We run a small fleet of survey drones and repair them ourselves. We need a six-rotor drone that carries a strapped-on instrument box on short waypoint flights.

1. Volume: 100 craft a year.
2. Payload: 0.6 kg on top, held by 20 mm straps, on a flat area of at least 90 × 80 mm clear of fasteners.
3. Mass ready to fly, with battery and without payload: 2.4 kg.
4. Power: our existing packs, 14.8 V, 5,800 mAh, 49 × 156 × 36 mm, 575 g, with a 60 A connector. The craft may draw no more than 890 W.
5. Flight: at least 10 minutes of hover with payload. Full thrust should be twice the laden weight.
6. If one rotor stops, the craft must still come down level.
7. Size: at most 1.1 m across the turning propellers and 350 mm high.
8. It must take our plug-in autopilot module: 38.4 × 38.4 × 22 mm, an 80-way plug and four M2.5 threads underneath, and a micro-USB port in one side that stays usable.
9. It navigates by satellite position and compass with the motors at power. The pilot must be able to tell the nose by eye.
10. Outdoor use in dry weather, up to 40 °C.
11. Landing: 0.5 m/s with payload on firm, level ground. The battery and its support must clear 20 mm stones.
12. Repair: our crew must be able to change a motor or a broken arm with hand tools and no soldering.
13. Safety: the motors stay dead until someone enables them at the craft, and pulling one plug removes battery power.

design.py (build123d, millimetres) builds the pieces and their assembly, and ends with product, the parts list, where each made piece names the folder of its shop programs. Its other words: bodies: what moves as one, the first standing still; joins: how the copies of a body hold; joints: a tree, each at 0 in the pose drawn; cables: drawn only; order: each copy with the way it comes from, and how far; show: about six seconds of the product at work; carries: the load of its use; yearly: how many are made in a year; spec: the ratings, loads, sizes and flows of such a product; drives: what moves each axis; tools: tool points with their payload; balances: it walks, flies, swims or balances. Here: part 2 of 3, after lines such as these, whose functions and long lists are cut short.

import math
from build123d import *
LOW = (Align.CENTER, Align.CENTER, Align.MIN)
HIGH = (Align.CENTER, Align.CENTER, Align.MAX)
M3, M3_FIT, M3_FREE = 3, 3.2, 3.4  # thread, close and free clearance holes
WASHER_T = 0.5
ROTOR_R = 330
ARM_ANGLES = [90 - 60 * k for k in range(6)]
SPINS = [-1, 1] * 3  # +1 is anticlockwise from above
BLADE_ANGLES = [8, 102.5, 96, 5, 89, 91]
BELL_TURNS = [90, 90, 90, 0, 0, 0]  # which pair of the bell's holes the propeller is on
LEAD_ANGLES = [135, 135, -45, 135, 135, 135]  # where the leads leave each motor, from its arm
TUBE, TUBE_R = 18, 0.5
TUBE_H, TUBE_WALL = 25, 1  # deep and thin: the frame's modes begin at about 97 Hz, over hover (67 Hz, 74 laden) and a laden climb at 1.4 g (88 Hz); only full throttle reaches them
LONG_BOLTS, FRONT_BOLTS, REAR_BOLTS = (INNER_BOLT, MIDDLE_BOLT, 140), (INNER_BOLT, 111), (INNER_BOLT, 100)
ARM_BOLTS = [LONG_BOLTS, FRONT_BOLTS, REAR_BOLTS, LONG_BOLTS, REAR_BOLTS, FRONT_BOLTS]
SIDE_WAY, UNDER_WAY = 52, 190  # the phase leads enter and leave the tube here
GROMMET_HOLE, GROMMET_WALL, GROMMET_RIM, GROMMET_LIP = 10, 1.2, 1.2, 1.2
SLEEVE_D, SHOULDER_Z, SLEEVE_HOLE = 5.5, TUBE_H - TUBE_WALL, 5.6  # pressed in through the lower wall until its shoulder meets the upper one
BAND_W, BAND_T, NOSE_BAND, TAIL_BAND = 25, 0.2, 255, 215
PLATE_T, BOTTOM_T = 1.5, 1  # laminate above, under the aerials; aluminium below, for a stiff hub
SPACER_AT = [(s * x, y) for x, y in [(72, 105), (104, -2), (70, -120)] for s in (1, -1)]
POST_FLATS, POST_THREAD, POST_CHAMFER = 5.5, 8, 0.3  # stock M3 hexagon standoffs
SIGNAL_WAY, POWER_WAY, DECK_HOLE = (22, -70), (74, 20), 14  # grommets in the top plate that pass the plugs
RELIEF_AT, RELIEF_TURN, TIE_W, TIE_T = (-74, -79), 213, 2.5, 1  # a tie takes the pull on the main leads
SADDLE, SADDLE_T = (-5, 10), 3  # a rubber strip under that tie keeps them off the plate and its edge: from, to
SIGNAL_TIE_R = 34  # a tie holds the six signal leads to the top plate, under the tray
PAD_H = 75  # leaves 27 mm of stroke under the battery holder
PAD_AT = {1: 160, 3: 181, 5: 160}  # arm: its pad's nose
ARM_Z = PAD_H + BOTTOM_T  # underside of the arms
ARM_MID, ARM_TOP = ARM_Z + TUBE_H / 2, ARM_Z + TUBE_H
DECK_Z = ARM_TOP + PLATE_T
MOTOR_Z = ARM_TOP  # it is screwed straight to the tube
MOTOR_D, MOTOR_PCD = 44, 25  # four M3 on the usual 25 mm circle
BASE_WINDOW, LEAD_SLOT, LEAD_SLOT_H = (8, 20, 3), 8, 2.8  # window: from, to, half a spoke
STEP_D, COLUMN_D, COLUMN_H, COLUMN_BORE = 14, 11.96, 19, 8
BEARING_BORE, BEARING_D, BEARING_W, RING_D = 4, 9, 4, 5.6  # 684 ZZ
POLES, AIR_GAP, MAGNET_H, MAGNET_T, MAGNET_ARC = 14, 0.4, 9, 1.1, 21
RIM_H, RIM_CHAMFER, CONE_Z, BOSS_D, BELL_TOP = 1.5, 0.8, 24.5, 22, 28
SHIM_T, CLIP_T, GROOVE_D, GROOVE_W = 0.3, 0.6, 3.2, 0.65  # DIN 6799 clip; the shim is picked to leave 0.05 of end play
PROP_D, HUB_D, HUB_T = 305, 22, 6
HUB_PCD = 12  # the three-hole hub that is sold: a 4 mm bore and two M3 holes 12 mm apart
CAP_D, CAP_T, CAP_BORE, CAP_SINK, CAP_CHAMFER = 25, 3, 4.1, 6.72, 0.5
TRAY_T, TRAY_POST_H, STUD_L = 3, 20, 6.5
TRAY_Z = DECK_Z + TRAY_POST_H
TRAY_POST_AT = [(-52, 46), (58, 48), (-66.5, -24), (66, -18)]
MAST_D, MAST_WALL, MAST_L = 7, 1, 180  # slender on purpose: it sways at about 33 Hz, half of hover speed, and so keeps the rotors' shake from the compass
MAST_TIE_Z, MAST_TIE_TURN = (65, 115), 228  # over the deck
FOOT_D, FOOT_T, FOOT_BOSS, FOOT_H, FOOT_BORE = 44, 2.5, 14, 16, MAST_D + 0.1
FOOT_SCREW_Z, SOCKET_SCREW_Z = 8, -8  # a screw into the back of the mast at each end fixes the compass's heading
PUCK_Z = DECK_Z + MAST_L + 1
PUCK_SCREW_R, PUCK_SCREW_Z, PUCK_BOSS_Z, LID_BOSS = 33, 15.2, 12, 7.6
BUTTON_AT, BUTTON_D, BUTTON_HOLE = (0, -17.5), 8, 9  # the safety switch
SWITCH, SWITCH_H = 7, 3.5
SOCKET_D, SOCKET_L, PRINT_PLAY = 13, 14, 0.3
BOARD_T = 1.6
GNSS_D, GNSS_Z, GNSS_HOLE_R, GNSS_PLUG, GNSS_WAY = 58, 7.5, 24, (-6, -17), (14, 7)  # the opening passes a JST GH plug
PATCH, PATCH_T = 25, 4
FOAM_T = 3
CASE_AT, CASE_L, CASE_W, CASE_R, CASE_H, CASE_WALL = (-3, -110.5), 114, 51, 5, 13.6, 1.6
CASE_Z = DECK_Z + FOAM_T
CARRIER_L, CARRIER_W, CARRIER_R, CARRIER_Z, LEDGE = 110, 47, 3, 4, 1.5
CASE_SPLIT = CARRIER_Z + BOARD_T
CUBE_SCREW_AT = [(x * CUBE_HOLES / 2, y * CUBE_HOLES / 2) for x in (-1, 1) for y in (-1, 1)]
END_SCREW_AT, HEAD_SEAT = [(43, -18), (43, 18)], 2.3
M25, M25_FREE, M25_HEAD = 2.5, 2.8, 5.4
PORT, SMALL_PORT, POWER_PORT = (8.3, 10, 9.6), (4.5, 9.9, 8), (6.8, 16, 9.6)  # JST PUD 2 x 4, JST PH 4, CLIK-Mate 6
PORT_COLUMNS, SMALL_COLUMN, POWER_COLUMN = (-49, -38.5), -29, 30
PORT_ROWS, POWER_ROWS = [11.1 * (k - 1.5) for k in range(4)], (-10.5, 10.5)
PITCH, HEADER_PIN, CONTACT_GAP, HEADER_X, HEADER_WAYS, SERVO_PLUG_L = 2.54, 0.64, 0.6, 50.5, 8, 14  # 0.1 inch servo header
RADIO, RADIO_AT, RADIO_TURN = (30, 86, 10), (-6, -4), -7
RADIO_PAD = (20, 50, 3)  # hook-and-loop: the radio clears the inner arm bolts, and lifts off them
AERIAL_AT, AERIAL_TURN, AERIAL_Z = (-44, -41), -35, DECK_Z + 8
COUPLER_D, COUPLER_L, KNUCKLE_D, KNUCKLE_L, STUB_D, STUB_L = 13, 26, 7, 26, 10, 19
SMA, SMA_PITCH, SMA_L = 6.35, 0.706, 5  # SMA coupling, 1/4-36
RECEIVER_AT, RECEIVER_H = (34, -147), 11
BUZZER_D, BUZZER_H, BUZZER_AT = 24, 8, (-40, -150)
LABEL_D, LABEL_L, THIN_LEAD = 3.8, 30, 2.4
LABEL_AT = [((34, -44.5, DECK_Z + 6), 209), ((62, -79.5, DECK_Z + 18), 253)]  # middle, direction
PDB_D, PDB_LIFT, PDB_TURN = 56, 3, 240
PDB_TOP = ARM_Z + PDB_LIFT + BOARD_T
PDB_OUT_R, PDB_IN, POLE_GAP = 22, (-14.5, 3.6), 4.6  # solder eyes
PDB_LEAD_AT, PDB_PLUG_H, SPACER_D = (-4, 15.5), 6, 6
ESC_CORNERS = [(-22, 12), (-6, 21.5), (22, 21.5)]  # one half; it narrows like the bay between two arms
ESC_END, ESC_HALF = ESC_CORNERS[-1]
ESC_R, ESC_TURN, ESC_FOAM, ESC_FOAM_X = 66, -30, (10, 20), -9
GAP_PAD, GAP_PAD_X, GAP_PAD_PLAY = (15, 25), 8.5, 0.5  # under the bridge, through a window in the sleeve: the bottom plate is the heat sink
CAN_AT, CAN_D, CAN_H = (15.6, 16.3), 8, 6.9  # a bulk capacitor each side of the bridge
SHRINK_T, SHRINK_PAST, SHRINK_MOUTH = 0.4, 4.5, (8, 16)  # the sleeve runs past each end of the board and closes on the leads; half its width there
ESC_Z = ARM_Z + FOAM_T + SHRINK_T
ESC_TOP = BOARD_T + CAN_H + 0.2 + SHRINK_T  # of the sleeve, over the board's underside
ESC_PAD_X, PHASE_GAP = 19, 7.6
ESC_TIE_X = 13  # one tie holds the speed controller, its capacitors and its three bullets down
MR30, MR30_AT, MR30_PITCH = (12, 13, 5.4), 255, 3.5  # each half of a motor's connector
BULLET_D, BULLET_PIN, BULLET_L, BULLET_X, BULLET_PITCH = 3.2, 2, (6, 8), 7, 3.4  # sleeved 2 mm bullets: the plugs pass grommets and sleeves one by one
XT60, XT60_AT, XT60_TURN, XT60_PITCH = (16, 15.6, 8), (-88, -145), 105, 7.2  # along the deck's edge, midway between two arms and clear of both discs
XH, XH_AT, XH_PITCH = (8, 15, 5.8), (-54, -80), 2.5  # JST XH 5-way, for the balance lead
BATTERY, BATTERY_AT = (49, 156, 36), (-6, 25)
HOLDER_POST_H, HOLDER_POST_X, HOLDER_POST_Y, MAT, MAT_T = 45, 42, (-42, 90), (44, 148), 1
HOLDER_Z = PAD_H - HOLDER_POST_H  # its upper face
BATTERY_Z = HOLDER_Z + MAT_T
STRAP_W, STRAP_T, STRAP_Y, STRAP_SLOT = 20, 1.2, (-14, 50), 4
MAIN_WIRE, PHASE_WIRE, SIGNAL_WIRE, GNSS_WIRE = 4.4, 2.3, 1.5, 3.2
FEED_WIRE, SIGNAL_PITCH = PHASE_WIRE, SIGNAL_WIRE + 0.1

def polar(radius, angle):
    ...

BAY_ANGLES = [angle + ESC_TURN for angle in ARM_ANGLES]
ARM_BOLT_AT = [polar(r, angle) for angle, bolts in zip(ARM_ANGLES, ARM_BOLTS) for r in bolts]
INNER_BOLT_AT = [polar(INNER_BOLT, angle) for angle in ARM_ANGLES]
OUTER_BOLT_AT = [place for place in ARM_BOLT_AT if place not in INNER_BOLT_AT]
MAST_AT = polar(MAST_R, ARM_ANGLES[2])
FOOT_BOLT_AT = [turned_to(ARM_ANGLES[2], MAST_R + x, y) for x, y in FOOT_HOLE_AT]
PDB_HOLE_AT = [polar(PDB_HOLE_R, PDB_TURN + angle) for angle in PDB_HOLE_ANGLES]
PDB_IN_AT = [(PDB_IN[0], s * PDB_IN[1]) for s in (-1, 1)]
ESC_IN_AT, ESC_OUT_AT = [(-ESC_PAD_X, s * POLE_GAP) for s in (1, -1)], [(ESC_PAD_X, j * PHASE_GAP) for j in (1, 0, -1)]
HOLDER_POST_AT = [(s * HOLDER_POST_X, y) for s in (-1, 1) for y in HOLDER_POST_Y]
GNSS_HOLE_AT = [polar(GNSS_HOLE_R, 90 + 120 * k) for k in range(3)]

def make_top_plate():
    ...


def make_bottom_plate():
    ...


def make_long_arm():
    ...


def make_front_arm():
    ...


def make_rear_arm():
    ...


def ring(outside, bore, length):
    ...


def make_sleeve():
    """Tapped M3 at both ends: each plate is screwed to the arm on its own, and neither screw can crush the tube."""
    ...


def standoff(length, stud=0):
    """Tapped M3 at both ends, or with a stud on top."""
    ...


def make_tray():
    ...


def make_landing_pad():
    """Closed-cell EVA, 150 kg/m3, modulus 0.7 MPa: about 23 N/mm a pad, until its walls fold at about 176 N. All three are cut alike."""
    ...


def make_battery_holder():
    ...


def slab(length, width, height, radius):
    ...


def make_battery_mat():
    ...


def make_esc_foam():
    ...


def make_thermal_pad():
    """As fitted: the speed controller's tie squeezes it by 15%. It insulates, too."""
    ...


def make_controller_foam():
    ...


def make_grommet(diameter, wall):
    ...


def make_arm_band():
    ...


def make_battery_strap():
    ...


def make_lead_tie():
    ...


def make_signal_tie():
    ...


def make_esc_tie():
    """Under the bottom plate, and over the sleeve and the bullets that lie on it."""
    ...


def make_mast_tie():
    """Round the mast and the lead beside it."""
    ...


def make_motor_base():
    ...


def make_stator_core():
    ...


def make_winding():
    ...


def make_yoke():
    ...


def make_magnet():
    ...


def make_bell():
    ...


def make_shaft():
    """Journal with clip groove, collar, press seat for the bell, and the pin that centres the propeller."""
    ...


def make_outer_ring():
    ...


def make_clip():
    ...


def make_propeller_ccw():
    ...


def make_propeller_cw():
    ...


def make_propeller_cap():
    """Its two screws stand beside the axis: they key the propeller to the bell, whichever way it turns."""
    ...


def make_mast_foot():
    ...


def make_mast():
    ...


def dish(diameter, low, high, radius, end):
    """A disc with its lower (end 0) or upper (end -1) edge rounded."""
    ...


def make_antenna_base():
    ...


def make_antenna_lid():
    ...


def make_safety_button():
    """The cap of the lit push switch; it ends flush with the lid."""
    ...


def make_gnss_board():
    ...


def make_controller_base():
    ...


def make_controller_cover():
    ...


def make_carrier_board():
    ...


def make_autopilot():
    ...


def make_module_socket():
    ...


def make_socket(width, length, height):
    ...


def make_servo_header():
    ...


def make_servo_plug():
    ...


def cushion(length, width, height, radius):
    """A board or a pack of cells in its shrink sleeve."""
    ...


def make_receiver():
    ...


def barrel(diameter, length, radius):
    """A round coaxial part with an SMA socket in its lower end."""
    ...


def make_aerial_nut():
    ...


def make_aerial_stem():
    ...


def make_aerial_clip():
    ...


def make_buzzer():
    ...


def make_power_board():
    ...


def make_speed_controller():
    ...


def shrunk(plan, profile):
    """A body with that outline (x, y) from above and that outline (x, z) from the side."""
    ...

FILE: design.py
def make_shrink_sleeve():
    """It covers every joint. Past each end of the board its lining closes round the leads and takes their pull. A window is cut in its underside for the thermal pad."""
    t, end, mouth, wire = SHRINK_T, ESC_END, ESC_END + SHRINK_PAST, BOARD_T + PHASE_WIRE
    first, last, ceiling = CAN_AT[0] - CAN_D / 2 - 1, CAN_AT[0] + CAN_D / 2 + 1, ESC_TOP - SHRINK_T
    plan = [(-mouth, SHRINK_MOUTH[0]), *[(x + math.copysign(t, x), y + t) for x, y in ESC_CORNERS], (mouth, SHRINK_MOUTH[1])]
    profile = [(-mouth, BOARD_T - t), (-end - t, -t), (end + t, -t), (mouth, BOARD_T - t), (mouth, wire + t), (last + t, ESC_TOP), (first, ESC_TOP), (-end, wire + 2 * t), (-mouth, wire + t)]
    room = [(-end, 0), (end, 0), (end, wire + 2), (last, ceiling), (first, ceiling), (-end, wire + t)]
    leads = [*[(x, y, PHASE_WIRE) for x, y in ESC_IN_AT + ESC_OUT_AT], (-ESC_PAD_X, 0, SIGNAL_WIRE)]
    with BuildPart() as sleeve:
        add(shrunk(plan, profile))
        add(shrunk(ESC_CORNERS, room), mode=Mode.SUBTRACT)
        with BuildSketch(), Locations((GAP_PAD_X, 0)):
            RectangleRounded(*[side + 2 * GAP_PAD_PLAY for side in GAP_PAD], 1)
        extrude(amount=-t, mode=Mode.SUBTRACT)
        for x, y, diameter in leads:
            with Locations(Plane((x, y, BOARD_T + diameter / 2), z_dir=(x, 0, 0))):
                Cylinder(diameter / 2, mouth, align=LOW, mode=Mode.SUBTRACT)
    return sleeve.part


def connector(size, pitch, poles, male):
    """One half of a keyed power connector, hanging under z = 0; the halves meet at x = 0."""
    length, width, height = size
    with BuildPart() as half:
        with BuildSketch(Plane.YZ) as body:
            Rectangle(width, height, align=(Align.CENTER, Align.MAX))
            chamfer(body.vertices().group_by(Axis.X)[0], height / 4)
        extrude(amount=length if male else -length)
        with BuildSketch(Plane.YZ), Locations((0, -height / 2)), GridLocations(pitch, 0, poles, 1):
            Circle(pitch / 4)
        extrude(amount=-length / 2, mode=Mode.ADD if male else Mode.SUBTRACT)
    return half.part


def bullet(male):
    """One half of a bullet connector in its sleeve; the halves meet at z = 0."""
    with BuildPart() as half:
        Cylinder(BULLET_D / 2, BULLET_L[not male], align=LOW if male else HIGH)
        Cylinder(BULLET_PIN / 2, BULLET_L[0], align=HIGH, mode=Mode.ADD if male else Mode.SUBTRACT)
    return half.part


# ---- Standard fasteners; a screw's origin is under its head, or on top of it if countersunk

def make_screw(head, length, diameter=M3, across=5.6, height=2.4):
    with BuildPart() as screw:
        if head == "countersunk":
            height, sink = 0, (CAP_SINK - diameter) / 2
            Cone(diameter / 2, CAP_SINK / 2, sink, align=HIGH)
        elif head == "button":
            with BuildSketch(Plane.XZ):
                with BuildLine():
                    Polyline((1.15, height), (0, height), (0, 0), (across / 2, 0), (across / 2, 0.25))
                    RadiusArc((across / 2, 0.25), (1.15, height), -3.2)
                make_face()
            revolve(axis=Axis.Z)
        else:
            Cylinder(across / 2, height, align=LOW)
            fillet(screw.edges().group_by(Axis.Z)[-1], 0.3 if head == "socket" else height / 2)
        Cylinder(diameter / 2, length, align=HIGH)
        chamfer(screw.edges().group_by(Axis.Z)[0], 0.12 * diameter)
        with BuildSketch(Plane.XY.offset(height)):
            if head == "pan":
                Rectangle(diameter, diameter / 5)
                Rectangle(diameter / 5, diameter)
            else:
                RegularPolygon(1.25 if head == "socket" else 1, 6, major_radius=False)
        extrude(amount=-1, mode=Mode.SUBTRACT)
    return screw.part


def make_nut(domed):
    with BuildPart() as nut:
        with BuildSketch():
            RegularPolygon(2.75, 6, major_radius=False)
        extrude(amount=2.4)
        add(dish(5.2, 2.4, 6 if domed else 4, 2.4 if domed else 0.5, -1))
        Cylinder(M3 / 2, 3.6 if domed else 4, align=LOW, mode=Mode.SUBTRACT)
    return nut.part


# ---- Places

FLIP = Rot(180, 0, 0)
ARMS = [Rot(0, 0, angle) for angle in ARM_ANGLES]
MOTORS = [a * Pos(ROTOR_R, 0, MOTOR_Z) for a in ARMS]
STATORS = [m * Rot(0, 0, angle) for m, angle in zip(MOTORS, LEAD_ANGLES)]
ROTORS = [Pos(m.position) * Rot(0, 0, angle) for m, angle in zip(MOTORS, BLADE_ANGLES)]
BELLS = [r * Rot(0, 0, turn) for r, turn in zip(ROTORS, BELL_TURNS)]
MAGNETS = [Rot(0, 0, 360 * k / POLES - MAGNET_ARC / 2) for k in range(POLES)]
BAYS = [Rot(0, 0, angle) * Pos(0, 0, ARM_Z) for angle in BAY_ANGLES]
ESCS = [bay * Pos(ESC_R, 0, ESC_Z - ARM_Z) for bay in BAYS]
PHASE_PLUGS = [a * Pos(MR30_AT, 0, ARM_Z - BAND_T * (k == 0)) for k, a in enumerate(ARMS)]
BULLETS = [[e * Pos(BULLET_X, j * BULLET_PITCH, ESC_TOP + BULLET_D / 2) * Rot(0, -90, 0) for j in (-1, 0, 1)] for e in ESCS]
PDB = Pos(0, 0, ARM_Z + PDB_LIFT) * Rot(0, 0, PDB_TURN)
CASE = Pos(*CASE_AT, CASE_Z)
FOOT = Pos(*MAST_AT, DECK_Z) * ARMS[2]
MAST_TIES = Pos(*MAST_AT, DECK_Z) * Rot(0, 0, MAST_TIE_TURN)
RELIEF = Pos(*RELIEF_AT, ARM_Z) * Rot(0, 0, RELIEF_TURN)
MAIN_PLUG = Pos(*XT60_AT, ARM_Z + SADDLE_T + (MAIN_WIRE + XT60[2]) / 2) * Rot(0, 0, XT60_TURN)  # level with its leads
RADIO_PLACE = Pos(*RADIO_AT, DECK_Z) * Rot(0, 0, RADIO_TURN)
PUCK = Pos(*MAST_AT, PUCK_Z)
BUTTON = PUCK * Pos(*BUTTON_AT, GNSS_Z + BOARD_T)
AERIAL = Pos(*AERIAL_AT, AERIAL_Z) * Rot(0, 0, AERIAL_TURN) * Pos(COUPLER_L, 0, 0) * Rot(0, 90, 0)
SERVO_PLUGS = [CASE * Pos(HEADER_X, (HEADER_WAYS / 2 - 0.5 - k) * PITCH, CASE_SPLIT + 1.5 * PITCH) for k in (*range(6), 7)]


def at(places, z, turn=Location()):
    return [Pos(x, y, z) * turn for x, y in places]


if __name__ == "__main__":
    long_arm, front_arm, rear_arm = make_long_arm(), make_front_arm(), make_rear_arm()
    sleeve, spacer, band, pad = make_sleeve(), standoff(TUBE_H), make_arm_band(), make_landing_pad()
    arm_grommet, deck_grommet = make_grommet(GROMMET_HOLE, TUBE_WALL), make_grommet(DECK_HOLE, PLATE_T)
    base, core, winding = make_motor_base(), make_stator_core(), make_winding()
    bell, yoke, magnet, shaft, cap = make_bell(), make_yoke(), make_magnet(), make_shaft(), make_propeller_cap()
    outer_ring, inner_ring = make_outer_ring(), ring(RING_D, BEARING_BORE, BEARING_W)
    shim, clip = ring(RING_D, BEARING_BORE + 0.1, SHIM_T), make_clip()
    propeller_cw, propeller_ccw = make_propeller_cw(), make_propeller_ccw()
    esc, shrink, esc_foam, board_spacer = make_speed_controller(), make_shrink_sleeve(), make_esc_foam(), ring(SPACER_D, M3_FIT, PDB_LIFT)
    phase_plug, phase_socket = connector(MR30, MR30_PITCH, 3, True), connector(MR30, MR30_PITCH, 3, False)
    bullet_plug, bullet_socket = bullet(True), bullet(False)
    tray_post, holder_post, strap = standoff(TRAY_POST_H, STUD_L), standoff(HOLDER_POST_H), make_battery_strap()
    port, small_port, power_port, servo_plug = make_socket(*PORT), make_socket(*SMALL_PORT), make_socket(*POWER_PORT), make_servo_plug()
    label, mast_tie, esc_tie, thermal_pad = ring(LABEL_D, THIN_LEAD + 0.1, LABEL_L), make_mast_tie(), make_esc_tie(), make_thermal_pad()
    arm_bolt = make_screw("pan", 8)
    mast_screw, post_screw, foot_bolt, board_screw = [make_screw("button", length, across=5.7, height=1.65) for length in (6, 8, 10, 12)]
    motor_screw, propeller_screw = make_screw("socket", 6, across=5.5, height=3), make_screw("countersunk", 16)
    cube_screw = make_screw("pan", 16, M25, 5, 2.1)
    case_screw, gnss_screw = make_screw("pan", 9.5, 2.2, 4.2, 1.8), make_screw("pan", 6.5, 2.2, 4.2, 1.8)
    washer, lock_nut, dome_nut = ring(7, M3_FIT, WASHER_T), make_nut(False), make_nut(True)
    seats = (0, COLUMN_H - BEARING_W)
    motor_screws = [Pos(s * MOTOR_PCD / 2, 0, -TUBE_WALL) * FLIP for s in (1, -1)]

    assembly = Compound(children=[
        Pos(0, 0, PAD_H) * make_bottom_plate(),  # Bottom plate-1
        Pos(0, 0, ARM_TOP) * make_top_plate(),  # Top plate-1
        ARMS[0] * Pos(0, 0, ARM_MID) * long_arm,  # Nose arm-1
        ARMS[3] * Pos(0, 0, ARM_MID) * long_arm,  # Tail arm-1
        *[ARMS[k] * Pos(0, 0, ARM_MID) * front_arm for k in (1, 5)],  # Front arm
        *[ARMS[k] * Pos(0, 0, ARM_MID) * rear_arm for k in (2, 4)],  # Rear arm
        *[p * sleeve for p in at(ARM_BOLT_AT, ARM_Z)],  # Sleeve
        *[p * arm_bolt for p in at(OUTER_BOLT_AT, DECK_Z)],  # Arm bolt
        *[p * post_screw for p in at(INNER_BOLT_AT, DECK_Z)],  # Inner bolt
        *[p * foot_bolt for p in at(FOOT_BOLT_AT, DECK_Z + FOOT_T)],  # Foot bolt
        *[p * post_screw for p in at(ARM_BOLT_AT, PAD_H, FLIP)],  # Arm screw
        *[p * washer for p in at(TRAY_POST_AT, TRAY_Z + TRAY_T)],  # Washer
        *[p * washer for p in at(PDB_HOLE_AT, PDB_TOP)],  # Board washer
        *[p * lock_nut for p in at(PDB_HOLE_AT, PDB_TOP + WASHER_T) + at(FOOT_BOLT_AT, ARM_TOP, ARMS[2] * FLIP)],  # Lock nut
        *[p * spacer for p in at(SPACER_AT, ARM_Z)],  # Plate spacer
        *[p * post_screw for p in at(SPACER_AT, PAD_H, FLIP) + at(SPACER_AT, DECK_Z)],  # Spacer screw
        *[ARMS[k] * Pos(x, 0, ARM_MID) * band for k, x in ((0, NOSE_BAND), (3, TAIL_BAND))],  # Arm band
        *[a * p * arm_grommet for a in ARMS for p in (Pos(SIDE_WAY, -TUBE / 2, ARM_MID) * Rot(-90, 0, 0), Pos(UNDER_WAY, 0, ARM_Z))],  # Arm grommet
        *[p * deck_grommet for p in at([SIGNAL_WAY, POWER_WAY], ARM_TOP)],  # Deck grommet
        *[ARMS[k] * Pos(x, 0, 0) * pad for k, x in PAD_AT.items()],  # Landing pad
        *[m * p * motor_screw for m in MOTORS for p in motor_screws],  # Motor screw
        *[s * base for s in STATORS],  # Motor base
        *[s * core for s in STATORS],  # Stator core
        *[s * winding for s in STATORS],  # Winding
        *[s * Pos(0, 0, z) * outer_ring for s in STATORS for z in seats],  # Bearing outer ring
        *[r * Pos(0, 0, z) * inner_ring for r in ROTORS for z in seats],  # Bearing inner ring
        *[r * shaft for r in ROTORS],  # Shaft
        *[r * Pos(0, 0, -SHIM_T) * shim for r in ROTORS],  # Shim
        *[r * Pos(0, 0, -SHIM_T - CLIP_T) * clip for r in ROTORS],  # Clip
        *[b * bell for b in BELLS],  # Bell
        *[r * yoke for r in ROTORS],  # Yoke
        *[b * p * magnet for b in BELLS for p in MAGNETS[0::2]],  # Magnet
        *[b * p * magnet for b in BELLS for p in MAGNETS[1::2]],  # South magnet
        *[r * Pos(0, 0, BELL_TOP) * propeller_cw for r in ROTORS[0::2]],  # Propeller CW
        *[r * Pos(0, 0, BELL_TOP) * propeller_ccw for r in ROTORS[1::2]],  # Propeller CCW
        *[r * Pos(0, 0, BELL_TOP + HUB_T) * cap for r in ROTORS],  # Propeller cap
        *[r * Pos(s * HUB_PCD / 2, 0, BELL_TOP + HUB_T + CAP_T) * propeller_screw for r in ROTORS for s in (1, -1)],  # Propeller screw
        *[p * phase_plug for p in PHASE_PLUGS],  # Motor plug
        *[p * phase_socket for p in PHASE_PLUGS],  # Motor socket
        *[p * bullet_plug for three in BULLETS for p in three],  # Bullet plug
        *[p * bullet_socket for three in BULLETS for p in three],  # Bullet socket
        PDB * make_power_board(),  # Power board-1
        *[p * board_spacer for p in at(PDB_HOLE_AT, ARM_Z)],  # Board spacer
        *[p * board_screw for p in at(PDB_HOLE_AT, PAD_H, FLIP)],  # Board screw
        *[e * esc for e in ESCS],  # Speed controller
        *[e * shrink for e in ESCS],  # Shrink sleeve
        *[e * Pos(ESC_FOAM_X, 0, -SHRINK_T - FOAM_T) * esc_foam for e in ESCS],  # Speed controller foam
        *[bay * Pos(ESC_R + GAP_PAD_X, 0, 0) * thermal_pad for bay in BAYS],  # Thermal pad
        *[e * Pos(ESC_TIE_X, 0, 0) * esc_tie for e in ESCS],  # Speed controller tie
        BAYS[2] * Pos(SIGNAL_TIE_R, 0, TUBE_H + (PLATE_T - SIGNAL_WIRE) / 2) * make_signal_tie(),  # Signal tie-1
        Pos(0, 0, TRAY_Z) * make_tray(),  # Tray-1
        *[p * tray_post for p in at(TRAY_POST_AT, DECK_Z)],  # Tray post
        *[p * dome_nut for p in at(TRAY_POST_AT, TRAY_Z + TRAY_T + WASHER_T)],  # Dome nut
        *[p * post_screw for p in at(TRAY_POST_AT, ARM_TOP, FLIP) + at(HOLDER_POST_AT, ARM_Z) + at(HOLDER_POST_AT, HOLDER_Z - PLATE_T, FLIP)],  # Post screw
        FOOT * make_mast_foot(),  # Mast foot-1
        Pos(*MAST_AT, DECK_Z) * Pos(0, -FOOT_BOSS / 2, FOOT_SCREW_Z) * Rot(90, 0, 0) * mast_screw,  # Mast screw-1
        Pos(*MAST_AT, DECK_Z) * make_mast(),  # Mast-1
        PUCK * Pos(0, -SOCKET_D / 2, SOCKET_SCREW_Z) * Rot(90, 0, 0) * gnss_screw,  # Antenna screw-1
        *[MAST_TIES * Pos(0, 0, z) * mast_tie for z in MAST_TIE_Z],  # Mast tie
        PUCK * make_antenna_base(),  # Antenna base-1
        PUCK * make_antenna_lid(),  # Antenna lid-1
        PUCK * Pos(0, 0, GNSS_Z + BOARD_T) * Rot(0, 180, 0) * make_gnss_board(),  # Satellite board-1
        PUCK * Pos(0, 0, GNSS_Z + BOARD_T) * slab(PATCH, PATCH, PATCH_T, 3),  # Patch antenna-1
        BUTTON * slab(SWITCH, SWITCH, SWITCH_H, 0.5),  # Safety switch-1
        BUTTON * make_safety_button(),  # Safety button-1
        *[PUCK * p * gnss_screw for p in at(GNSS_HOLE_AT, GNSS_Z + BOARD_T)],  # Satellite board screw
        *[p * case_screw for p in [PUCK * Pos(s * PUCK_SCREW_R, 0, PUCK_SCREW_Z) for s in (1, -1)] + [CASE * q for q in at(END_SCREW_AT, HEAD_SEAT, FLIP)]],  # Case screw
        CASE * Pos(0, 0, -FOAM_T) * make_controller_foam(),  # Controller foam-1
        CASE * make_controller_base(),  # Controller base-1
        CASE * make_controller_cover(),  # Controller cover-1
        CASE * Pos(0, 0, CARRIER_Z) * make_carrier_board(),  # Carrier board-1
        CASE * Pos(0, 0, CASE_H) * make_autopilot(),  # Autopilot-1
        CASE * Pos(0, 0, CASE_SPLIT) * make_module_socket(),  # Module socket-1
        *[CASE * p * cube_screw for p in at(CUBE_SCREW_AT, HEAD_SEAT, FLIP)],  # Autopilot screw
        *[CASE * Pos(x, y, CASE_SPLIT) * port for x in PORT_COLUMNS for y in PORT_ROWS],  # Port
        *[CASE * Pos(SMALL_COLUMN, y, CASE_SPLIT) * small_port for y in PORT_ROWS],  # Small port
        *[CASE * Pos(POWER_COLUMN, y, CASE_SPLIT) * power_port for y in POWER_ROWS],  # Power port
        CASE * Pos(HEADER_X, 0, CASE_SPLIT) * make_servo_header(),  # Servo header-1
        *[p * servo_plug for p in SERVO_PLUGS],  # Servo plug
        RADIO_PLACE * slab(*RADIO_PAD, 2),  # Radio pad-1
        RADIO_PLACE * Pos(0, 0, RADIO_PAD[2]) * cushion(*RADIO, 4),  # Telemetry radio-1
        AERIAL * FLIP * barrel(COUPLER_D, COUPLER_L, 2),  # Aerial coupler-1
        AERIAL * make_aerial_nut(),  # Aerial nut-1
        AERIAL * make_aerial_stem(),  # Aerial stem-1
        AERIAL * Pos(0, 0, KNUCKLE_L) * barrel(STUB_D, STUB_L, 3.5),  # Stub aerial-1
        Pos(*AERIAL_AT, DECK_Z) * Rot(0, 0, AERIAL_TURN) * Pos(COUPLER_L + 15, 0, 0) * make_aerial_clip(),  # Aerial clip-1
        Pos(*RECEIVER_AT, DECK_Z) * make_receiver(),  # Receiver-1
        Pos(*BUZZER_AT, ARM_Z) * make_buzzer(),  # Buzzer-1
        *[Pos(middle) * Rot(0, 0, angle) * Rot(0, 90, 0) * Pos(0, 0, -LABEL_L / 2) * label for middle, angle in LABEL_AT],  # Cable tag
        MAIN_PLUG * connector(XT60, XT60_PITCH, 2, True),  # Main plug-1
        MAIN_PLUG * connector(XT60, XT60_PITCH, 2, False),  # Battery socket-1
        RELIEF * Pos(sum(SADDLE) / 2, 0, 0) * slab(SADDLE[1] - SADDLE[0], 2 * MAIN_WIRE, SADDLE_T, 0.5),  # Lead saddle-1
        RELIEF * Pos(0, 0, (MAIN_WIRE + SADDLE_T - BOTTOM_T) / 2) * make_lead_tie(),  # Lead tie-1
        Pos(*XH_AT, PAD_H) * connector(XH, XH_PITCH, 5, True),  # Balance plug-1
        Pos(*XH_AT, PAD_H) * connector(XH, XH_PITCH, 5, False),  # Balance socket-1
        Pos(0, 0, HOLDER_Z - PLATE_T) * make_battery_holder(),  # Battery holder-1
        *[p * holder_post for p in at(HOLDER_POST_AT, HOLDER_Z)],  # Holder post
        Pos(*BATTERY_AT, HOLDER_Z) * make_battery_mat(),  # Battery mat-1
        Pos(*BATTERY_AT, BATTERY_Z) * cushion(*BATTERY, 3),  # Battery-1
        *[Pos(BATTERY_AT[0], y, (HOLDER_Z - PLATE_T + BATTERY_Z + BATTERY[2]) / 2) * Rot(0, 0, 90) * strap for y in STRAP_Y],  # Battery strap
    ])


# ---- Cables

def spot(place, x=0, y=0, z=0):
    return (place * Pos(x, y, z)).position

def lead(diameter, colour, *corners):
    """A cable along straight runs between corners, each rounded as widely as its neighbours allow."""
    points = [Vector(c) for c in corners]
    runs = [b - a for a, b in zip(points, points[1:])]
    ways = [run.normalized() for run in runs]
    turns = [0, *[math.radians(a.get_angle(b)) / 2 for a, b in zip(ways, ways[1:])], 0]
    room = [run.length / max(math.tan(a) + math.tan(b), 0.01) for run, a, b in zip(runs, turns, turns[1:])]
    through = [(points[0], ways[0])]
    for k in range(1, len(runs)):
        radius = min(room[k - 1], room[k], 4 * diameter + 8)
        reach, inward = radius * math.tan(turns[k]), ways[k] - ways[k - 1]
        through.append((points[k] - ways[k - 1] * reach, ways[k - 1]))
        if turns[k] > 0.4:
            through.append((points[k] + inward.normalized() * radius * (1 / math.cos(turns[k]) - 1), (ways[k] + ways[k - 1]).normalized()))
        through.append((points[k] + ways[k] * reach, ways[k]))
    through.append((points[-1], ways[-1]))
    kept = [now for now, after in zip(through, through[1:]) if (after[0] - now[0]).length > 1] + through[-1:]
    return {"d": diameter, "finish": f"{colour} plastic", "through": [["frame", [round(v, 2) for v in p], [round(v, 3) for v in way]] for p, way in kept]}


def beside(corners, shift):
    """The corners of a wire that runs alongside, starting out shifted by that vector."""
    points = [Vector(c) for c in corners]
    ways = [(b - a).normalized() for a, b in zip(points, points[1:])]
    out = [points[0] + shift]
    for point, before, after in zip(points[1:], ways, ways[1:] + ways[-1:]):
        mitre = before + after
        out.append(out[-1] + before * ((point - out[-1]).dot(mitre) / before.dot(mitre)))
    return out


WINE = "#8c2030"  # twisted red and black cores
LEAD_Z = LEAD_SLOT_H / 2
# The slack loop of each motor's leads: along the arm, beside it, over its underside
MOTOR_LOOPS = [[(280, 26, 3), (285, 0, -9)], [(297, 28, 1), (295, 0, -7)], [(336, -35, 14), (315, -23, 4), (308, 0, -9)],
               [(315, 39, 9), (317, 25, -10), (315, 0, -7)], [(283, 35, 2), (299, 0, -9)], [(292, 48, 8), (292, 22, -7), (294, 0, -7)]]
LEAD_REACH = [36, 31, 33, 28, 38, 34]  # how far the leads run straight out of each motor
SIGNAL_BUNDLE = [polar(2.2, angle) for angle in (60, 0, 270, 180, 120, 90)]  # six leads side by side in their grommet
SIGNAL_LANES, SIGNAL_RISE = [1.5, 2.5, -0.5, -2.5, -1.5, 0.5], 26  # their order in the tie; how far from the middle they rise


def motor_leads(k):
    start = [spot(STATORS[k], 10, 0, 5.4), spot(STATORS[k], 15, 0, LEAD_Z), spot(STATORS[k], LEAD_REACH[k], 0, LEAD_Z)]
    loop = [spot(ARMS[k], x, y, ARM_Z + z) for x, y, z in MOTOR_LOOPS[k]]
    across = spot(STATORS[k], 0, PHASE_WIRE + 0.1) - spot(STATORS[k])
    pins = [spot(PHASE_PLUGS[k], MR30[0], j * MR30_PITCH, -MR30[2] / 2) for j in (-1, 0, 1)]
    wires = [beside(start + loop + pins[1:2], across * j) for j in (-1, 0, 1)]
    wires.sort(key=lambda wire: (wire[-1] - pins[0]).length)
    return [lead(PHASE_WIRE, "black", *wire[:-1], pin) for wire, pin in zip(wires, pins)]


def arm_leads(k):
    """A speed controller's tails turn back over it to their bullets; from there in through the arm's side, past the sleeves, and out underneath to the socket."""
    cables, low, step = [], BOARD_T + PHASE_WIRE / 2, PHASE_WIRE + 0.1
    lane, mouth, bend = (SLEEVE_D / 2 + TUBE / 2 - TUBE_WALL) / 2, ESC_END + SHRINK_PAST, 3 * PHASE_WIRE + 0.1
    for j, joint in zip((-1, 0, 1), BULLETS[k]):
        eye, back, lying = j * PHASE_GAP, j * BULLET_PITCH, ESC_TOP + BULLET_D / 2
        tail = [(ESC_PAD_X, eye, low), (mouth + bend, eye, low), (mouth + bend, back, low + 2.9 * bend), (mouth - 9, back, lying), (BULLET_X + BULLET_L[1], back, lying)]
        cables.append(lead(PHASE_WIRE, "black", *[spot(ESCS[k], *c) for c in tail]))
        level, side = ARM_MID - j * step, j * step
        run = [(SIDE_WAY, -TUBE / 2 - 3, level), (SIDE_WAY, lane, level), (LONG_BOLTS[-1] + 8, lane, level), (UNDER_WAY - 18, side, ARM_MID),
               (UNDER_WAY, side, ARM_MID), (UNDER_WAY, side, ARM_Z - 9), (UNDER_WAY + 25, j * MR30_PITCH, ARM_Z - 4)]
        cables.append(lead(PHASE_WIRE, "black", spot(joint, z=BULLET_L[0]), spot(joint, z=BULLET_L[0] + 7 - 2 * j), *[spot(ARMS[k], *c) for c in run],
                           spot(PHASE_PLUGS[k], -MR30[0], j * MR30_PITCH, -MR30[2] / 2)))
    return cables


def feed_leads(k):
    """Each rises from its eye, where silicone stakes it, and arches down into the sleeve: the arch is its slack."""
    eye, low = PDB_TOP - ARM_Z, ESC_Z - ARM_Z + BOARD_T + FEED_WIRE / 2
    arch = [(PDB_OUT_R, eye), (PDB_OUT_R + 1.5, eye + 11.5), (PDB_OUT_R + 14.8, low), (ESC_R - ESC_PAD_X, low)]
    return [lead(FEED_WIRE, colour, *[spot(BAYS[k], x, y, z) for x, z in arch]) for colour, y in (("red", POLE_GAP), ("black", -POLE_GAP))]


def signal_lead(k):
    """Out of the sleeve and up to the top plate, side by side through the tie, and through the grommet to its plug."""
    (x, y), (dx, dy), plug, lane = SIGNAL_WAY, SIGNAL_BUNDLE[k], SERVO_PLUGS[k], SIGNAL_LANES[k] * SIGNAL_PITCH
    low, high = ESC_Z - ARM_Z + BOARD_T + SIGNAL_WIRE / 2, TUBE_H - SIGNAL_WIRE / 2
    start = [spot(BAYS[k], ESC_R - ESC_PAD_X, 0, low), spot(BAYS[k], SIGNAL_RISE, 0, low)]
    if k != 2:
        start += [spot(BAYS[k], SIGNAL_RISE, 0, high), spot(BAYS[2], polar(SIGNAL_RISE - 12, BAY_ANGLES[k] - BAY_ANGLES[2])[0], lane, high)]
    else:
        start += [spot(BAYS[2], SIGNAL_RISE, lane, high)]
    gather = [spot(BAYS[2], SIGNAL_TIE_R + 8, lane, high), (x + dx - 1, y + dy + 14, ARM_TOP - 7 + dy), (x + dx, y + dy, ARM_TOP - 7 + dy)]
    deck = [(x + dx, y + dy, DECK_Z + 11 - dx), (42 + dx, -67 + 2 * dy, DECK_Z + 9 - dx), (47 + dx, -80 + dy, DECK_Z + 5 - dx), (65 + 1.6 * k, -95 + 1.4 * k, DECK_Z + 5)]
    return lead(SIGNAL_WIRE, "white" if k % 2 == 0 else "black", *start, *gather, *deck, spot(plug, SERVO_PLUG_L + 6 + 1.6 * k), spot(plug, SERVO_PLUG_L))


def main_leads():
    cables, high, low, rear = [], TUBE_H - 6.5, ARM_Z - 32, BATTERY_AT[1] - BATTERY[1] / 2
    for colour, s, (ex, ey) in zip(("red", "black"), (1, -1), PDB_IN_AT):
        pole, level, lane = s * XT60_PITCH / 2, -XT60[2] / 2, -15.5 - 2.3 * s
        inside = [(ex, ey, PDB_TOP - ARM_Z), (ex, ey, high), (38, ey, high), (64, lane, high), (ESC_R + ESC_END - 1, lane, high - 0.5)]
        cables.append(lead(MAIN_WIRE, colour, *[spot(BAYS[3], *c) for c in inside],
                           *[spot(RELIEF, along, -s * MAIN_WIRE / 2, SADDLE_T + MAIN_WIRE / 2) for along in (-7, 12)],
                           *[spot(MAIN_PLUG, along, pole, level) for along in (XT60[0] + 34 + s, XT60[0])]))
        cables.append(lead(MAIN_WIRE, colour, *[spot(MAIN_PLUG, -XT60[0] - out, pole, level - drop) for out, drop in ((0, 0), (18, 0), (18, 37))],
                           (-80.5 - 3.5 * s, rear - 36 + 5 * s, low), (BATTERY_AT[0] - 8 - 6 * s, rear - 36 + 5 * s, low), (BATTERY_AT[0] - 8 - 6 * s, rear, low)))
    return cables


def into(x, y, height, rise):
    """The last two corners of a lead that comes down into a socket of the flight controller."""
    return spot(CASE, x, y, CASE_SPLIT + height + rise), spot(CASE, x, y, CASE_SPLIT + height)


def tagged(k):
    """Two corners that carry a lead straight through its tag."""
    middle, angle = LABEL_AT[k]
    return [Vector(middle) + Vector(*polar(s * (LABEL_L / 2 + 9), angle)) for s in (-1, 1)]


def deck_leads():
    radio = RADIO_PLACE * Pos(0, 0, RADIO_PAD[2] + RADIO[2] / 2)
    rear, (bx, by), (rx, ry) = BATTERY_AT[1] - BATTERY[1] / 2, BUZZER_AT, RECEIVER_AT
    (xx, xy), level = XH_AT, PAD_H - XH[2] / 2
    return [
        lead(THIN_LEAD, WINE, spot(PDB, *PDB_LEAD_AT, BOARD_T + PDB_PLUG_H), spot(PDB, *PDB_LEAD_AT, ARM_TOP - 5.5 - ARM_Z - PDB_LIFT), (38, -3.5, ARM_TOP - 5.5),
             (*POWER_WAY, ARM_TOP - 5.5), (*POWER_WAY, DECK_Z + 10), (92, -8, DECK_Z + 10),
             (88, -44, DECK_Z + 19), *tagged(1), (50, -113, CASE_Z + 29), *into(POWER_COLUMN, POWER_ROWS[1], POWER_PORT[2], 11)),
        lead(GNSS_WIRE, "black", spot(PUCK, *GNSS_PLUG, GNSS_Z - 4.3), spot(PUCK, *GNSS_PLUG, -20), *[spot(MAST_TIES, (MAST_D + GNSS_WIRE) / 2, 0, z) for z in (MAST_L - 50, 50)],
             (59, -52, DECK_Z + 28), (57, -50, DECK_Z + 12), (33, -22, DECK_Z + 14), (-9, -62, DECK_Z + 19), (-28, -78, CASE_Z + 28), *into(PORT_COLUMNS[1], PORT_ROWS[3], PORT[2], 14)),
        lead(THIN_LEAD, WINE, spot(radio, RADIO[0] / 2, 0), (52, -10, DECK_Z + 5), *tagged(0), (-4, -66, DECK_Z + 14), (-22, -80, CASE_Z + 22), *into(SMALL_COLUMN, PORT_ROWS[3], SMALL_PORT[2], 10)),
        lead(1.8, WINE, spot(radio, -RADIO[0] / 2, 0), (-60, 8, DECK_Z + 3), (-108, 15, DECK_Z + 2), (-128, 6, DECK_Z - 2), (-116, -17, DECK_Z + 1), (-84, -12, DECK_Z + 3),
             (-54, -12, DECK_Z + 6), (-56, -32.6, AERIAL_Z), (*AERIAL_AT, AERIAL_Z)),
        lead(1.8, WINE, (rx, ry + 4, DECK_Z + 5), (rx - 14, ry + 4, DECK_Z + 5), (rx - 28, ry + 5, DECK_Z + 13), (rx - 8, ry - 9, DECK_Z + 13), (rx + 30, ry, DECK_Z + 13),
             spot(SERVO_PLUGS[6], SERVO_PLUG_L + 8), spot(SERVO_PLUGS[6], SERVO_PLUG_L)),
        lead(1.5, WINE, (bx + BUZZER_D / 2, by, ARM_Z + 4), (bx + 20, by - 1, ARM_Z + 5), (bx + 17, by - 6, DECK_Z), (bx + 15, by + 3, CASE_Z + 21), *into(SMALL_COLUMN, PORT_ROWS[0], SMALL_PORT[2], 8)),
        lead(1.8, WINE, (BATTERY_AT[0] - 14, rear, PAD_H - 14), (BATTERY_AT[0] - 14, xy, PAD_H - 12), (xx + XH[0] + 8, xy, level), (xx + XH[0], xy, level)),
    ]


# ---- Assembly order

UP, DOWN = [0, 0, 1], [0, 0, -1]
ARM_NAMES = ["Nose arm-1", "Front arm-1", "Rear arm-1", "Tail arm-1", "Rear arm-2", "Front arm-2"]
PROPELLERS = [f"Propeller {'CCW' if spin > 0 else 'CW'}-{k // 2 + 1}" for k, spin in enumerate(SPINS)]


def copies(name, count, first=1):
    return [f"{name}-{first + k}" for k in range(count)]


def share(name, count, k):
    """The copies that belong to arm k, where each arm has count of them."""
    return copies(name, count, k * count + 1)


def at_bolts(name, k):
    """The copies that stand at the bolts of arm k."""
    return copies(name, len(ARM_BOLTS[k]), 1 + sum(map(len, ARM_BOLTS[:k])))


def put(names, way=None, travel=30):
    step = {"put": [names] if isinstance(names, str) else names}
    return {**step, "from": list(way), "travel": travel} if way else step


def heading(angle):
    return [*polar(1, angle), 0]


def magnets(k):
    return share("Magnet", POLES // 2, k) + share("South magnet", POLES // 2, k)


def arm_steps(k):
    """The upper bearing is pushed up the shaft to its collar by its inner ring, and goes into its seat with the bell, while a hollow anvil backs the lower one's
    inner ring: no force passes through the balls. Each bell is balanced with putty to grade G6.3, 0.4 g mm, once its magnets have set.
    The arm's leads are drawn in by their bullets."""
    n, angle = k + 1, ARM_ANGLES[k]
    (lower, upper), inner = share("Bearing outer ring", 2, k), share("Bearing inner ring", 2, k)
    grommets = share("Arm grommet", 2, k)
    band = [{"put": [f"Arm band-{k // 3 + 1}"], "in_place": "wound"}] if k % 3 == 0 else []
    return [
        {"group": f"bell {n}", "steps": [put(f"Bell-{n}"), put(f"Shaft-{n}", DOWN), put([upper, inner[1]], DOWN), put(f"Yoke-{n}", DOWN), put(magnets(k), DOWN)]},
        {"group": f"motor {n}", "steps": [
            put(f"Motor base-{n}"), put([lower, inner[0]], DOWN), put([f"Stator core-{n}", f"Winding-{n}"], UP), put(f"@bell {n}", UP),
            put(f"Shim-{n}", DOWN), put(f"Clip-{n}", heading(BLADE_ANGLES[k] + 180))]},
        {"group": f"arm {n}", "steps": [
            put(ARM_NAMES[k]), put(at_bolts("Sleeve", k), DOWN), put(grommets[0], heading(angle - 90)), put(grommets[1], DOWN), *band,
            put(f"@motor {n}", UP), put(share("Motor screw", 2, k), DOWN), put([f"Motor socket-{n}", f"Motor plug-{n}"], DOWN)]},
        {"group": f"speed controller {n}", "steps": [put(f"Speed controller-{n}"), {"put": [f"Shrink sleeve-{n}"], "in_place": "threaded"}, put(f"Speed controller foam-{n}", DOWN)]},
    ]


PORTS = copies("Port", 8) + copies("Small port", 4) + copies("Power port", 2) + ["Servo header-1", "Module socket-1"]
ORDER = [
    *[step for k in range(6) for step in arm_steps(k)],
    {"group": "deck", "steps": [put("Top plate-1"), put(copies("Deck grommet", 2), UP), put(copies("Tray post", 4), UP), put(copies("Post screw", 4), DOWN),
                                put("Mast foot-1", UP), put(copies("Foot bolt", 4), UP), put(copies("Lock nut", 4, 4), DOWN)]},
    {"group": "controller", "steps": [
        put("Carrier board-1"), put(PORTS, UP), put("Controller base-1", DOWN), put("Controller cover-1", UP), put(copies("Case screw", 2, 3), DOWN),
        put("Autopilot-1", UP), put(copies("Autopilot screw", 4), DOWN), put("Controller foam-1", DOWN)]},
    {"group": "antenna", "steps": [
        put("Antenna base-1"), put("Mast-1", DOWN), put("Antenna screw-1", heading(-90), 10),
        put("Satellite board-1", UP), put("Patch antenna-1", UP), put(["Safety switch-1", "Safety button-1"], UP), put(copies("Satellite board screw", 3), UP),
        put("Antenna lid-1", UP), put(copies("Case screw", 2), UP)]},
    {"group": "aerial", "steps": [put(["Aerial nut-1", "Aerial stem-1"]), put("Aerial coupler-1", heading(AERIAL_TURN + 180)), put("Stub aerial-1", heading(AERIAL_TURN))]},
    put("Bottom plate-1"), put(copies("Holder post", 4), DOWN), put(copies("Post screw", 4, 5), UP),
    put(copies("Board screw", 3), DOWN), put(copies("Board spacer", 3), UP), put(copies("Thermal pad", 6), UP),
    put(["Power board-1", *[f"@speed controller {k + 1}" for k in range(6)]], UP),  # soldered together on the bench, and laid in as one set
    put(copies("Board washer", 3), UP), put(copies("Lock nut", 3), UP), put("Buzzer-1", UP), put("Lead saddle-1", UP), {"put": ["Lead tie-1"], "in_place": "tied"},
    put(copies("Plate spacer", 6), UP), put(copies("Spacer screw", 6), DOWN),
    *[step for k in range(6) for step in (put(f"@arm {k + 1}", UP), put(at_bolts("Arm screw", k), DOWN))],
    *[put([f"Bullet plug-{n}", f"Bullet socket-{n}"], UP) for n in range(18, 0, -1)],  # arm and speed controller bring one half each
    {"put": copies("Speed controller tie", 6), "in_place": "tied"},
    put("@deck", UP), {"put": ["Signal tie-1"], "in_place": "tied"},  # looped round the leads beforehand, and drawn tight from above
    put(copies("Spacer screw", 6, 7), UP), put(copies("Arm bolt", len(OUTER_BOLT_AT)), UP), put(copies("Inner bolt", 6), UP),
    put("@controller", UP), *[put(name, [1, 0, 0], 10) for name in copies("Servo plug", 7)],
    put("Receiver-1", UP), put("Radio pad-1", UP), put("Telemetry radio-1", UP), put("Aerial clip-1", UP), put("@aerial", UP),
    put("@antenna", UP), put("Mast screw-1", heading(-90), 10), {"put": copies("Mast tie", 2), "in_place": "tied"},
    put(copies("Cable tag", 2), UP), put("Tray-1", UP), put(copies("Washer", 4), UP), put(copies("Dome nut", 4), UP),
    put(copies("Landing pad", 3), DOWN), put(["Main plug-1", "Battery socket-1"], DOWN), put(["Balance plug-1", "Balance socket-1"], DOWN),  # the battery brings one half of each
    {"group": "holder", "steps": [put("Battery holder-1"), put("Battery mat-1", UP)]}, put("@holder", DOWN), put(copies("Post screw", 4, 9), DOWN),
    put("Battery-1", [0, 1, 0], 200), {"put": copies("Battery strap", 2), "in_place": "threaded"},
    put(PROPELLERS, UP), put(copies("Propeller cap", 6), UP), put(copies("Propeller screw", 12), UP),
]


def arm_joins(k):
    n = k + 1
    return [
        [f"Stator core-{n}", f"Motor base-{n}", "glue"], [f"Shaft-{n}", f"Bell-{n}", "press"], [f"Yoke-{n}", f"Bell-{n}", "glue"], [f"Clip-{n}", f"Shaft-{n}", "snap"],
        *[[name, f"Yoke-{n}", "glue"] for name in magnets(k)],
        *[[name, f"Motor base-{n}", "glue"] for name in share("Bearing outer ring", 2, k)],
        *[[name, f"Shaft-{n}", "press"] for name in share("Bearing inner ring", 2, k)],  # a push fit (h5) between collar and clip, so the bell comes off by hand
        *[[name, ARM_NAMES[k], "press"] for name in at_bolts("Sleeve", k)],
        [f"Motor socket-{n}", ARM_NAMES[k] if k else "Arm band-1", "glue"],  # double-sided tape
        [f"Speed controller-{n}", f"Shrink sleeve-{n}", "glue"], [f"Shrink sleeve-{n}", f"Speed controller foam-{n}", "glue"], [f"Speed controller foam-{n}", "Bottom plate-1", "glue"],
        [f"Thermal pad-{n}", "Bottom plate-1", "glue"],  # by its own adhesive face
        *[[f"Speed controller tie-{n}", name, "tie"] for name in ("Bottom plate-1", *share("Bullet socket", 3, k)[::2])],  # the middle bullet lies shut in between these
    ]


def made(folder, material, finish, **more):
    return {"folder": folder, "material": material, "finish": finish, **more}


def bought(name, finish, material, grams, **more):
    return {"bought": name, "finish": finish, "material": material, "grams": grams, **more}


def thread(start, end, male=False, diameter=M3, pitch=0.5):
    return {"male": male, "d": diameter, "pitch": pitch, "from": list(start), "to": list(end)}


def spin(*turns):
    return {f"rotor {k + 1}": 360 * way * count for k, (way, count) in enumerate(zip(SPINS, turns))}


ALUMINIUM, PROFILE, SHEET = "aluminium 6061-T6", "aluminium 6063-T6", "aluminium 5052-H32"
LAMINATE = "phenolic laminate"
BLACK_ANODISED, GREY_ANODISED = "#1c1c1e anodised", "#96938e anodised"
STATOR = "wound stator 3808, 12 teeth, 530 rpm/V, 75 mOhm a phase, 16.8 V, 9 A lasting and 11 A for a minute, 165 W"
PHASE_CONNECTOR, MAIN_CONNECTOR = "MR30 keyed three-pole connector pair 15 A", "XT60 keyed connector pair 60 A"
BALANCE_CONNECTOR = "JST XH five-pole balance plug in a blank keeper"
BULLET_CONNECTOR, SAFETY_SWITCH = "gold bullet connector pair 2 mm, 20 A, sleeved", "push switch 7 x 7 with red lamp and 8 mm cap, 3.3 V"
MAGNET = "neodymium arc magnet N42SH, 9 x 7.5 x 1.1, magnetised radially"
SMA_SOCKET = [thread((0, 0, 0), (0, 0, SMA_L + 1), False, SMA, SMA_PITCH)]

# At 14.8 V and 11 A a motor gives 0.20 N m up to 7,000 rpm. Its propeller takes that torque at 6,200 rpm and lifts 10.5 N; the speed controller allows no more.
TOP_RPM, RATED_TORQUE, PEAK_TORQUE, PAYLOAD_KG = 7000, 0.16, 0.2, 0.6

product = {
    "name": "Hexacopter, 660 mm, box-tube frame",
    "yearly": 100,
    "pieces": {
        "Bottom plate": made("bottom_plate", SHEET, BLACK_ANODISED),
        "Top plate": made("top_plate", LAMINATE, "black plastic"),
        "Nose arm": made("long_arm", PROFILE, "#a0101c anodised"),
        "Tail arm": made("long_arm", PROFILE, BLACK_ANODISED),
        "Front arm": made("front_arm", PROFILE, BLACK_ANODISED),
        "Rear arm": made("rear_arm", PROFILE, BLACK_ANODISED),
        "Sleeve": made("sleeve", ALUMINIUM, "aluminium"),
        "Landing pad": made("landing_pad", "foam", "#4a7fdc plastic"),
        "Motor base": made("motor_base", ALUMINIUM, GREY_ANODISED),
        "Shaft": made("shaft", "stainless steel 420", "stainless steel"),
        "Bell": made("bell", ALUMINIUM, GREY_ANODISED),
        "Yoke": made("yoke", "mild steel S235", "black paint"),
        "Propeller cap": made("propeller_cap", ALUMINIUM, GREY_ANODISED),
        "Power board": made("power_board", "FR4", "black plastic"),
        "Speed controller": made("speed_controller", "FR4", "green plastic"),
        "Speed controller foam": made("esc_foam", "foam", "dark grey plastic"),
        "Tray": made("tray", "acetal (POM)", "white plastic"),
        "Mast foot": made("mast_foot", ALUMINIUM, BLACK_ANODISED),
        "Mast": made("mast", ALUMINIUM, BLACK_ANODISED),
        "Antenna base": made("antenna_base", "PA12", "black plastic"),
        "Antenna lid": made("antenna_lid", "PA12", "black plastic"),
        "Satellite board": made("gnss_board", "FR4", "green plastic"),
        "Controller foam": made("controller_foam", "foam", "dark grey plastic"),
        "Controller base": made("controller_base", "PA12", "black plastic"),
        "Controller cover": made("controller_cover", "PA12", "black plastic"),
        "Carrier board": made("carrier_board", "FR4", "black plastic"),
        "Battery holder": made("battery_holder", LAMINATE, "black plastic"),
        "Battery mat": made("battery_mat", "rubber EPDM", "black rubber"),
        # Screws and dome nuts that meet a plain metal thread are set with medium thread-locker.
        "Arm bolt": {"bought": "ISO7045 M3x8", "finish": "stainless steel"},
        "Inner bolt": {"bought": "ISO7380 M3x8", "finish": "blackened steel"},
        "Foot bolt": {"bought": "ISO7380 M3x10", "finish": "blackened steel"},
        "Arm screw": {"bought": "ISO7380 M3x8", "finish": "stainless steel"},
        "Washer": {"bought": "ISO7089 M3", "finish": "stainless steel"},
        "Board washer": {"bought": "NYLON M3"},
        "Lock nut": {"bought": "ISO10511 M3", "finish": "stainless steel"},
        "Dome nut": {"bought": "DIN1587 M3", "finish": "blackened steel"},
        "Spacer screw": {"bought": "ISO7380 M3x8", "finish": "stainless steel"},
        "Post screw": {"bought": "ISO7380 M3x8", "finish": "stainless steel"},
        "Board screw": {"bought": "ISO7380 M3x12", "finish": "stainless steel"},
        "Motor screw": {"bought": "ISO4762 M3x6", "finish": "stainless steel"},
        "Propeller screw": {"bought": "ISO10642 M3x16", "finish": "blackened steel"},
        "Mast screw": {"bought": "ISO7380 M3x6", "finish": "stainless steel"},
        "Antenna screw": {"bought": "TAPPING 2.2x6.5", "finish": "stainless steel"},
        "Autopilot screw": {"bought": "ISO7045 M2.5x16", "finish": "stainless steel"},
        "Case screw": {"bought": "TAPPING 2.2x9.5", "finish": "stainless steel"},
        "Satellite board screw": {"bought": "TAPPING 2.2x6.5", "finish": "stainless steel"},
        "Bearing outer ring": {"bought": "BEARING 684"},
        "Bearing inner ring": {"bought": "BEARING 684"},
        "Clip": {"bought": "DIN6799 3.2"},
        "Plate spacer": bought("hexagon standoff M3 x 25, tapped at both ends", "aluminium", "aluminium", 1.5,
                               threads=[thread((0, 0, 0), (0, 0, POST_THREAD)), thread((0, 0, TUBE_H), (0, 0, TUBE_H - POST_THREAD))]),
        "Holder post": bought("hexagon standoff M3 x 45, tapped at both ends", "aluminium", "aluminium", 2.9,
                              threads=[thread((0, 0, 0), (0, 0, POST_THREAD)), thread((0, 0, HOLDER_POST_H), (0, 0, HOLDER_POST_H - POST_THREAD))]),
        "Tray post": bought("hexagon standoff M3 x 20, with stud", "aluminium", "aluminium", 1.4,
                            threads=[thread((0, 0, 0), (0, 0, POST_THREAD)), thread((0, 0, TRAY_POST_H + STUD_L), (0, 0, TRAY_POST_H), True)]),
        "Shim": bought("shim washer 4 x 5.6 x 0.3", "brass", "brass", 0.03),
        "Stator core": bought(STATOR, "dark grey steel", "steel", 25),
        "Winding": bought(STATOR, "copper", "copper", 17),
        "Magnet": bought(f"{MAGNET}, north inside", "nickel", "neodymium", 0.55),
        "South magnet": bought(f"{MAGNET}, south inside", "nickel", "neodymium", 0.55),
        "Propeller CW": bought("carbon propeller 12 x 5, clockwise, three-hole hub", "#26282c plastic", "carbon fibre", 15),
        "Propeller CCW": bought("carbon propeller 12 x 5, anticlockwise, three-hole hub", "#26282c plastic", "carbon fibre", 15),
        "Motor plug": bought(PHASE_CONNECTOR, "black plastic", "PA6", 1.5),
        "Motor socket": bought(PHASE_CONNECTOR, "black plastic", "PA6", 1.5),
        "Bullet plug": bought(BULLET_CONNECTOR, "black plastic", "brass", 0.25),
        "Bullet socket": bought(BULLET_CONNECTOR, "black plastic", "brass", 0.25),
        "Main plug": bought(MAIN_CONNECTOR, "#e0b030 plastic", "PA6", 3.5),
        "Battery socket": bought(MAIN_CONNECTOR, "#e0b030 plastic", "PA6", 3.5),
        "Balance plug": bought(BALANCE_CONNECTOR, "white plastic", "PA6", 0.5),
        "Balance socket": bought(BALANCE_CONNECTOR, "white plastic", "PA6", 0.5),
        "Lead tie": bought("cable tie 2.5 mm", "black plastic", "PA6", 0.2, flexible=True),
        "Speed controller tie": bought("cable tie 2.5 mm, long", "black plastic", "PA6", 0.4, flexible=True),
        "Signal tie": bought("cable tie 2.5 mm, short", "black plastic", "PA6", 0.2, flexible=True),
        "Lead saddle": bought("self-adhesive rubber strip 9 x 3", "black rubber", "rubber", 0.7),
        "Radio pad": bought("self-adhesive hook-and-loop tape 20 mm, both halves", "black fabric", "PA6", 1),
        "Mast tie": bought("cable tie 2.5 mm, short", "black plastic", "PA6", 0.2, flexible=True),
        "Arm band": bought("white adhesive tape 25 mm", "white plastic", "PVC", 0.4),
        "Arm grommet": bought("grommet for a 10 mm hole in 1 mm sheet", "black rubber", "rubber", 0.3),
        "Deck grommet": bought("grommet for a 14 mm hole in 1.5 mm sheet", "black rubber", "rubber", 0.5),
        "Board spacer": bought("nylon spacer 6 x 3.2 x 3", "white plastic", "PA6", 0.1),
        "Shrink sleeve": bought("adhesive-lined heat-shrink tube 4:1, 125 C", "black plastic", "polyolefin", 2, flexible=True),
        "Thermal pad": bought("thermal gap pad 15 x 25 x 4, 3 W/mK, insulating, adhesive on one face", "grey rubber", "silicone", 4),
        "Patch antenna": bought("ceramic GNSS patch antenna 25 x 25 x 4", "#d8c090 plastic", "ceramic", 10),
        "Safety switch": bought(SAFETY_SWITCH, "black plastic", "PA6", 0.4),
        "Safety button": bought(SAFETY_SWITCH, "#2a2226 plastic", "PC", 0.2),
        "Module socket": bought("Hirose DF17 board-to-board socket, 80 ways", "#d8d0b8 plastic", "PA6", 0.6),
        "Autopilot": bought("Cube autopilot module 38.4 x 38.4 x 22, 5 V 2.5 W: 80-way DF17 plug, micro-USB, processor, damped gyroscopes and accelerometers, barometer", "black paint", "aluminium", 45,
                            threads=[thread((x, y, 0), (x, y, 7), False, M25, 0.45) for x, y in CUBE_SCREW_AT]),
        "Port": bought("JST PUD socket 2 x 4 with plug housing", "#d8dcd8 plastic", "PA6", 0.7),
        "Small port": bought("JST PH socket 4-way with plug housing", "white plastic", "PA6", 0.4),
        "Power port": bought("CLIK-Mate socket 6-way with plug housing", "#6e685a plastic", "PA6", 1),
        "Servo header": bought("right-angle pin header 3 x 8, 2.54 mm", "black plastic", "PBT", 2),
        "Servo plug": bought("servo plug 3-way, 2.54 mm", "black plastic", "PA6", 0.3),
        "Telemetry radio": bought("telemetry radio 868 MHz, sleeved, 5 V 1 W", "#3f7fe0 plastic", "PVC", 28),
        "Aerial coupler": bought("coaxial band filter 868 MHz, SMA", "#dcb868 paint", "brass", 12, threads=SMA_SOCKET),
        "Aerial nut": bought("SMA extension stem", "nickel", "brass", 5, threads=[thread((0, 0, 0), (0, 0, -SMA_L), True, SMA, SMA_PITCH)]),
        "Aerial stem": bought("SMA extension stem", "black plastic", "brass", 3, threads=[thread((0, 0, KNUCKLE_L), (0, 0, KNUCKLE_L + SMA_L), True, SMA, SMA_PITCH)]),
        "Stub aerial": bought("stub aerial 868 MHz, SMA", "#b08c38 plastic", "ABS", 3, threads=SMA_SOCKET),
        "Aerial clip": bought("self-adhesive cable clip 7 mm", "black plastic", "PA6", 0.5, flexible=True),
        "Receiver": bought("radio-control receiver 2.4 GHz with chip aerial, sleeved, 5 V 0.3 W", "white plastic", "PVC", 4),
        "Buzzer": bought("piezo buzzer 24 mm, 5 V 0.1 W", "black plastic", "ABS", 4),
        "Cable tag": bought("cable marker sleeve 30 mm", "white plastic", "PVC", 0.2),
        "Battery": bought("protected lithium polymer pack 4S 14.8 V 5800 mAh 25C: protection board, 80 A fuse, thermistor, balance lead", "#2848b0 plastic", "PVC", 575),
        "Battery strap": bought("hook-and-loop strap 20 mm", "black fabric", "fabric", 4),
    },
    "bodies": {
        "frame": ["Bottom plate-1"],
        **{f"rotor {k + 1}": [PROPELLERS[k], *[f"{name}-{k + 1}" for name in ("Bell", "Yoke", "Shaft", "Shim", "Clip", "Propeller cap")],
                              *magnets(k), *share("Bearing inner ring", 2, k), *share("Propeller screw", 2, k)] for k in range(6)},
    },
    "joins": [
        *[join for k in range(6) for join in arm_joins(k)],
        ["Arm band-1", "Nose arm-1", "glue"], ["Arm band-2", "Tail arm-1", "glue"],
        *[[name, "Bottom plate-1", "glue"] for name in copies("Landing pad", 3) + ["Buzzer-1", "Lead saddle-1"]],
        *[[name, "Top plate-1", "glue"] for name in ("Controller foam-1", "Radio pad-1", "Receiver-1", "Aerial clip-1")],  # double-sided tape
        ["Telemetry radio-1", "Radio pad-1", "glue"], ["Signal tie-1", "Top plate-1", "tie"],
        ["Controller base-1", "Controller foam-1", "glue"], ["Aerial stem-1", "Aerial clip-1", "clamp"],
        *[[name, "Carrier board-1", "solder"] for name in PORTS],
        *[[name, "Servo header-1", "press"] for name in copies("Servo plug", 7)],  # sprung contacts, pulled off by hand
        ["Mast-1", "Antenna base-1", "glue"], ["Mast-1", "Mast foot-1", "glue"], ["Safety switch-1", "Satellite board-1", "solder"],
        ["Patch antenna-1", "Satellite board-1", "solder"],  # soldered at its feed pin and taped down
        ["Balance socket-1", "Bottom plate-1", "glue"], ["Lead tie-1", "Bottom plate-1", "tie"], *[[tie, "Mast-1", "tie"] for tie in copies("Mast tie", 2)],
        ["Battery mat-1", "Battery holder-1", "glue"],
        *[[strap, "Battery-1", "tie"] for strap in copies("Battery strap", 2)],
    ],
    "joints": [{"name": f"rotor {k + 1}", "type": "hinge", "on": "frame", "moves": f"rotor {k + 1}", "at": list(spot(MOTORS[k])), "axis": UP} for k in range(6)],
    "drives": [{"joint": f"rotor {n}", "by": [f"Stator core-{n}", f"Magnet-{n * POLES // 2}"], "rated": RATED_TORQUE, "peak": PEAK_TORQUE, "speed": 6 * TOP_RPM, "brake": False} for n in range(1, 7)],
    "tools": [{"on": "Tray-1", "at": [0, 11, TRAY_Z + TRAY_T], "payload_kg": PAYLOAD_KG}],
    "balances": True,
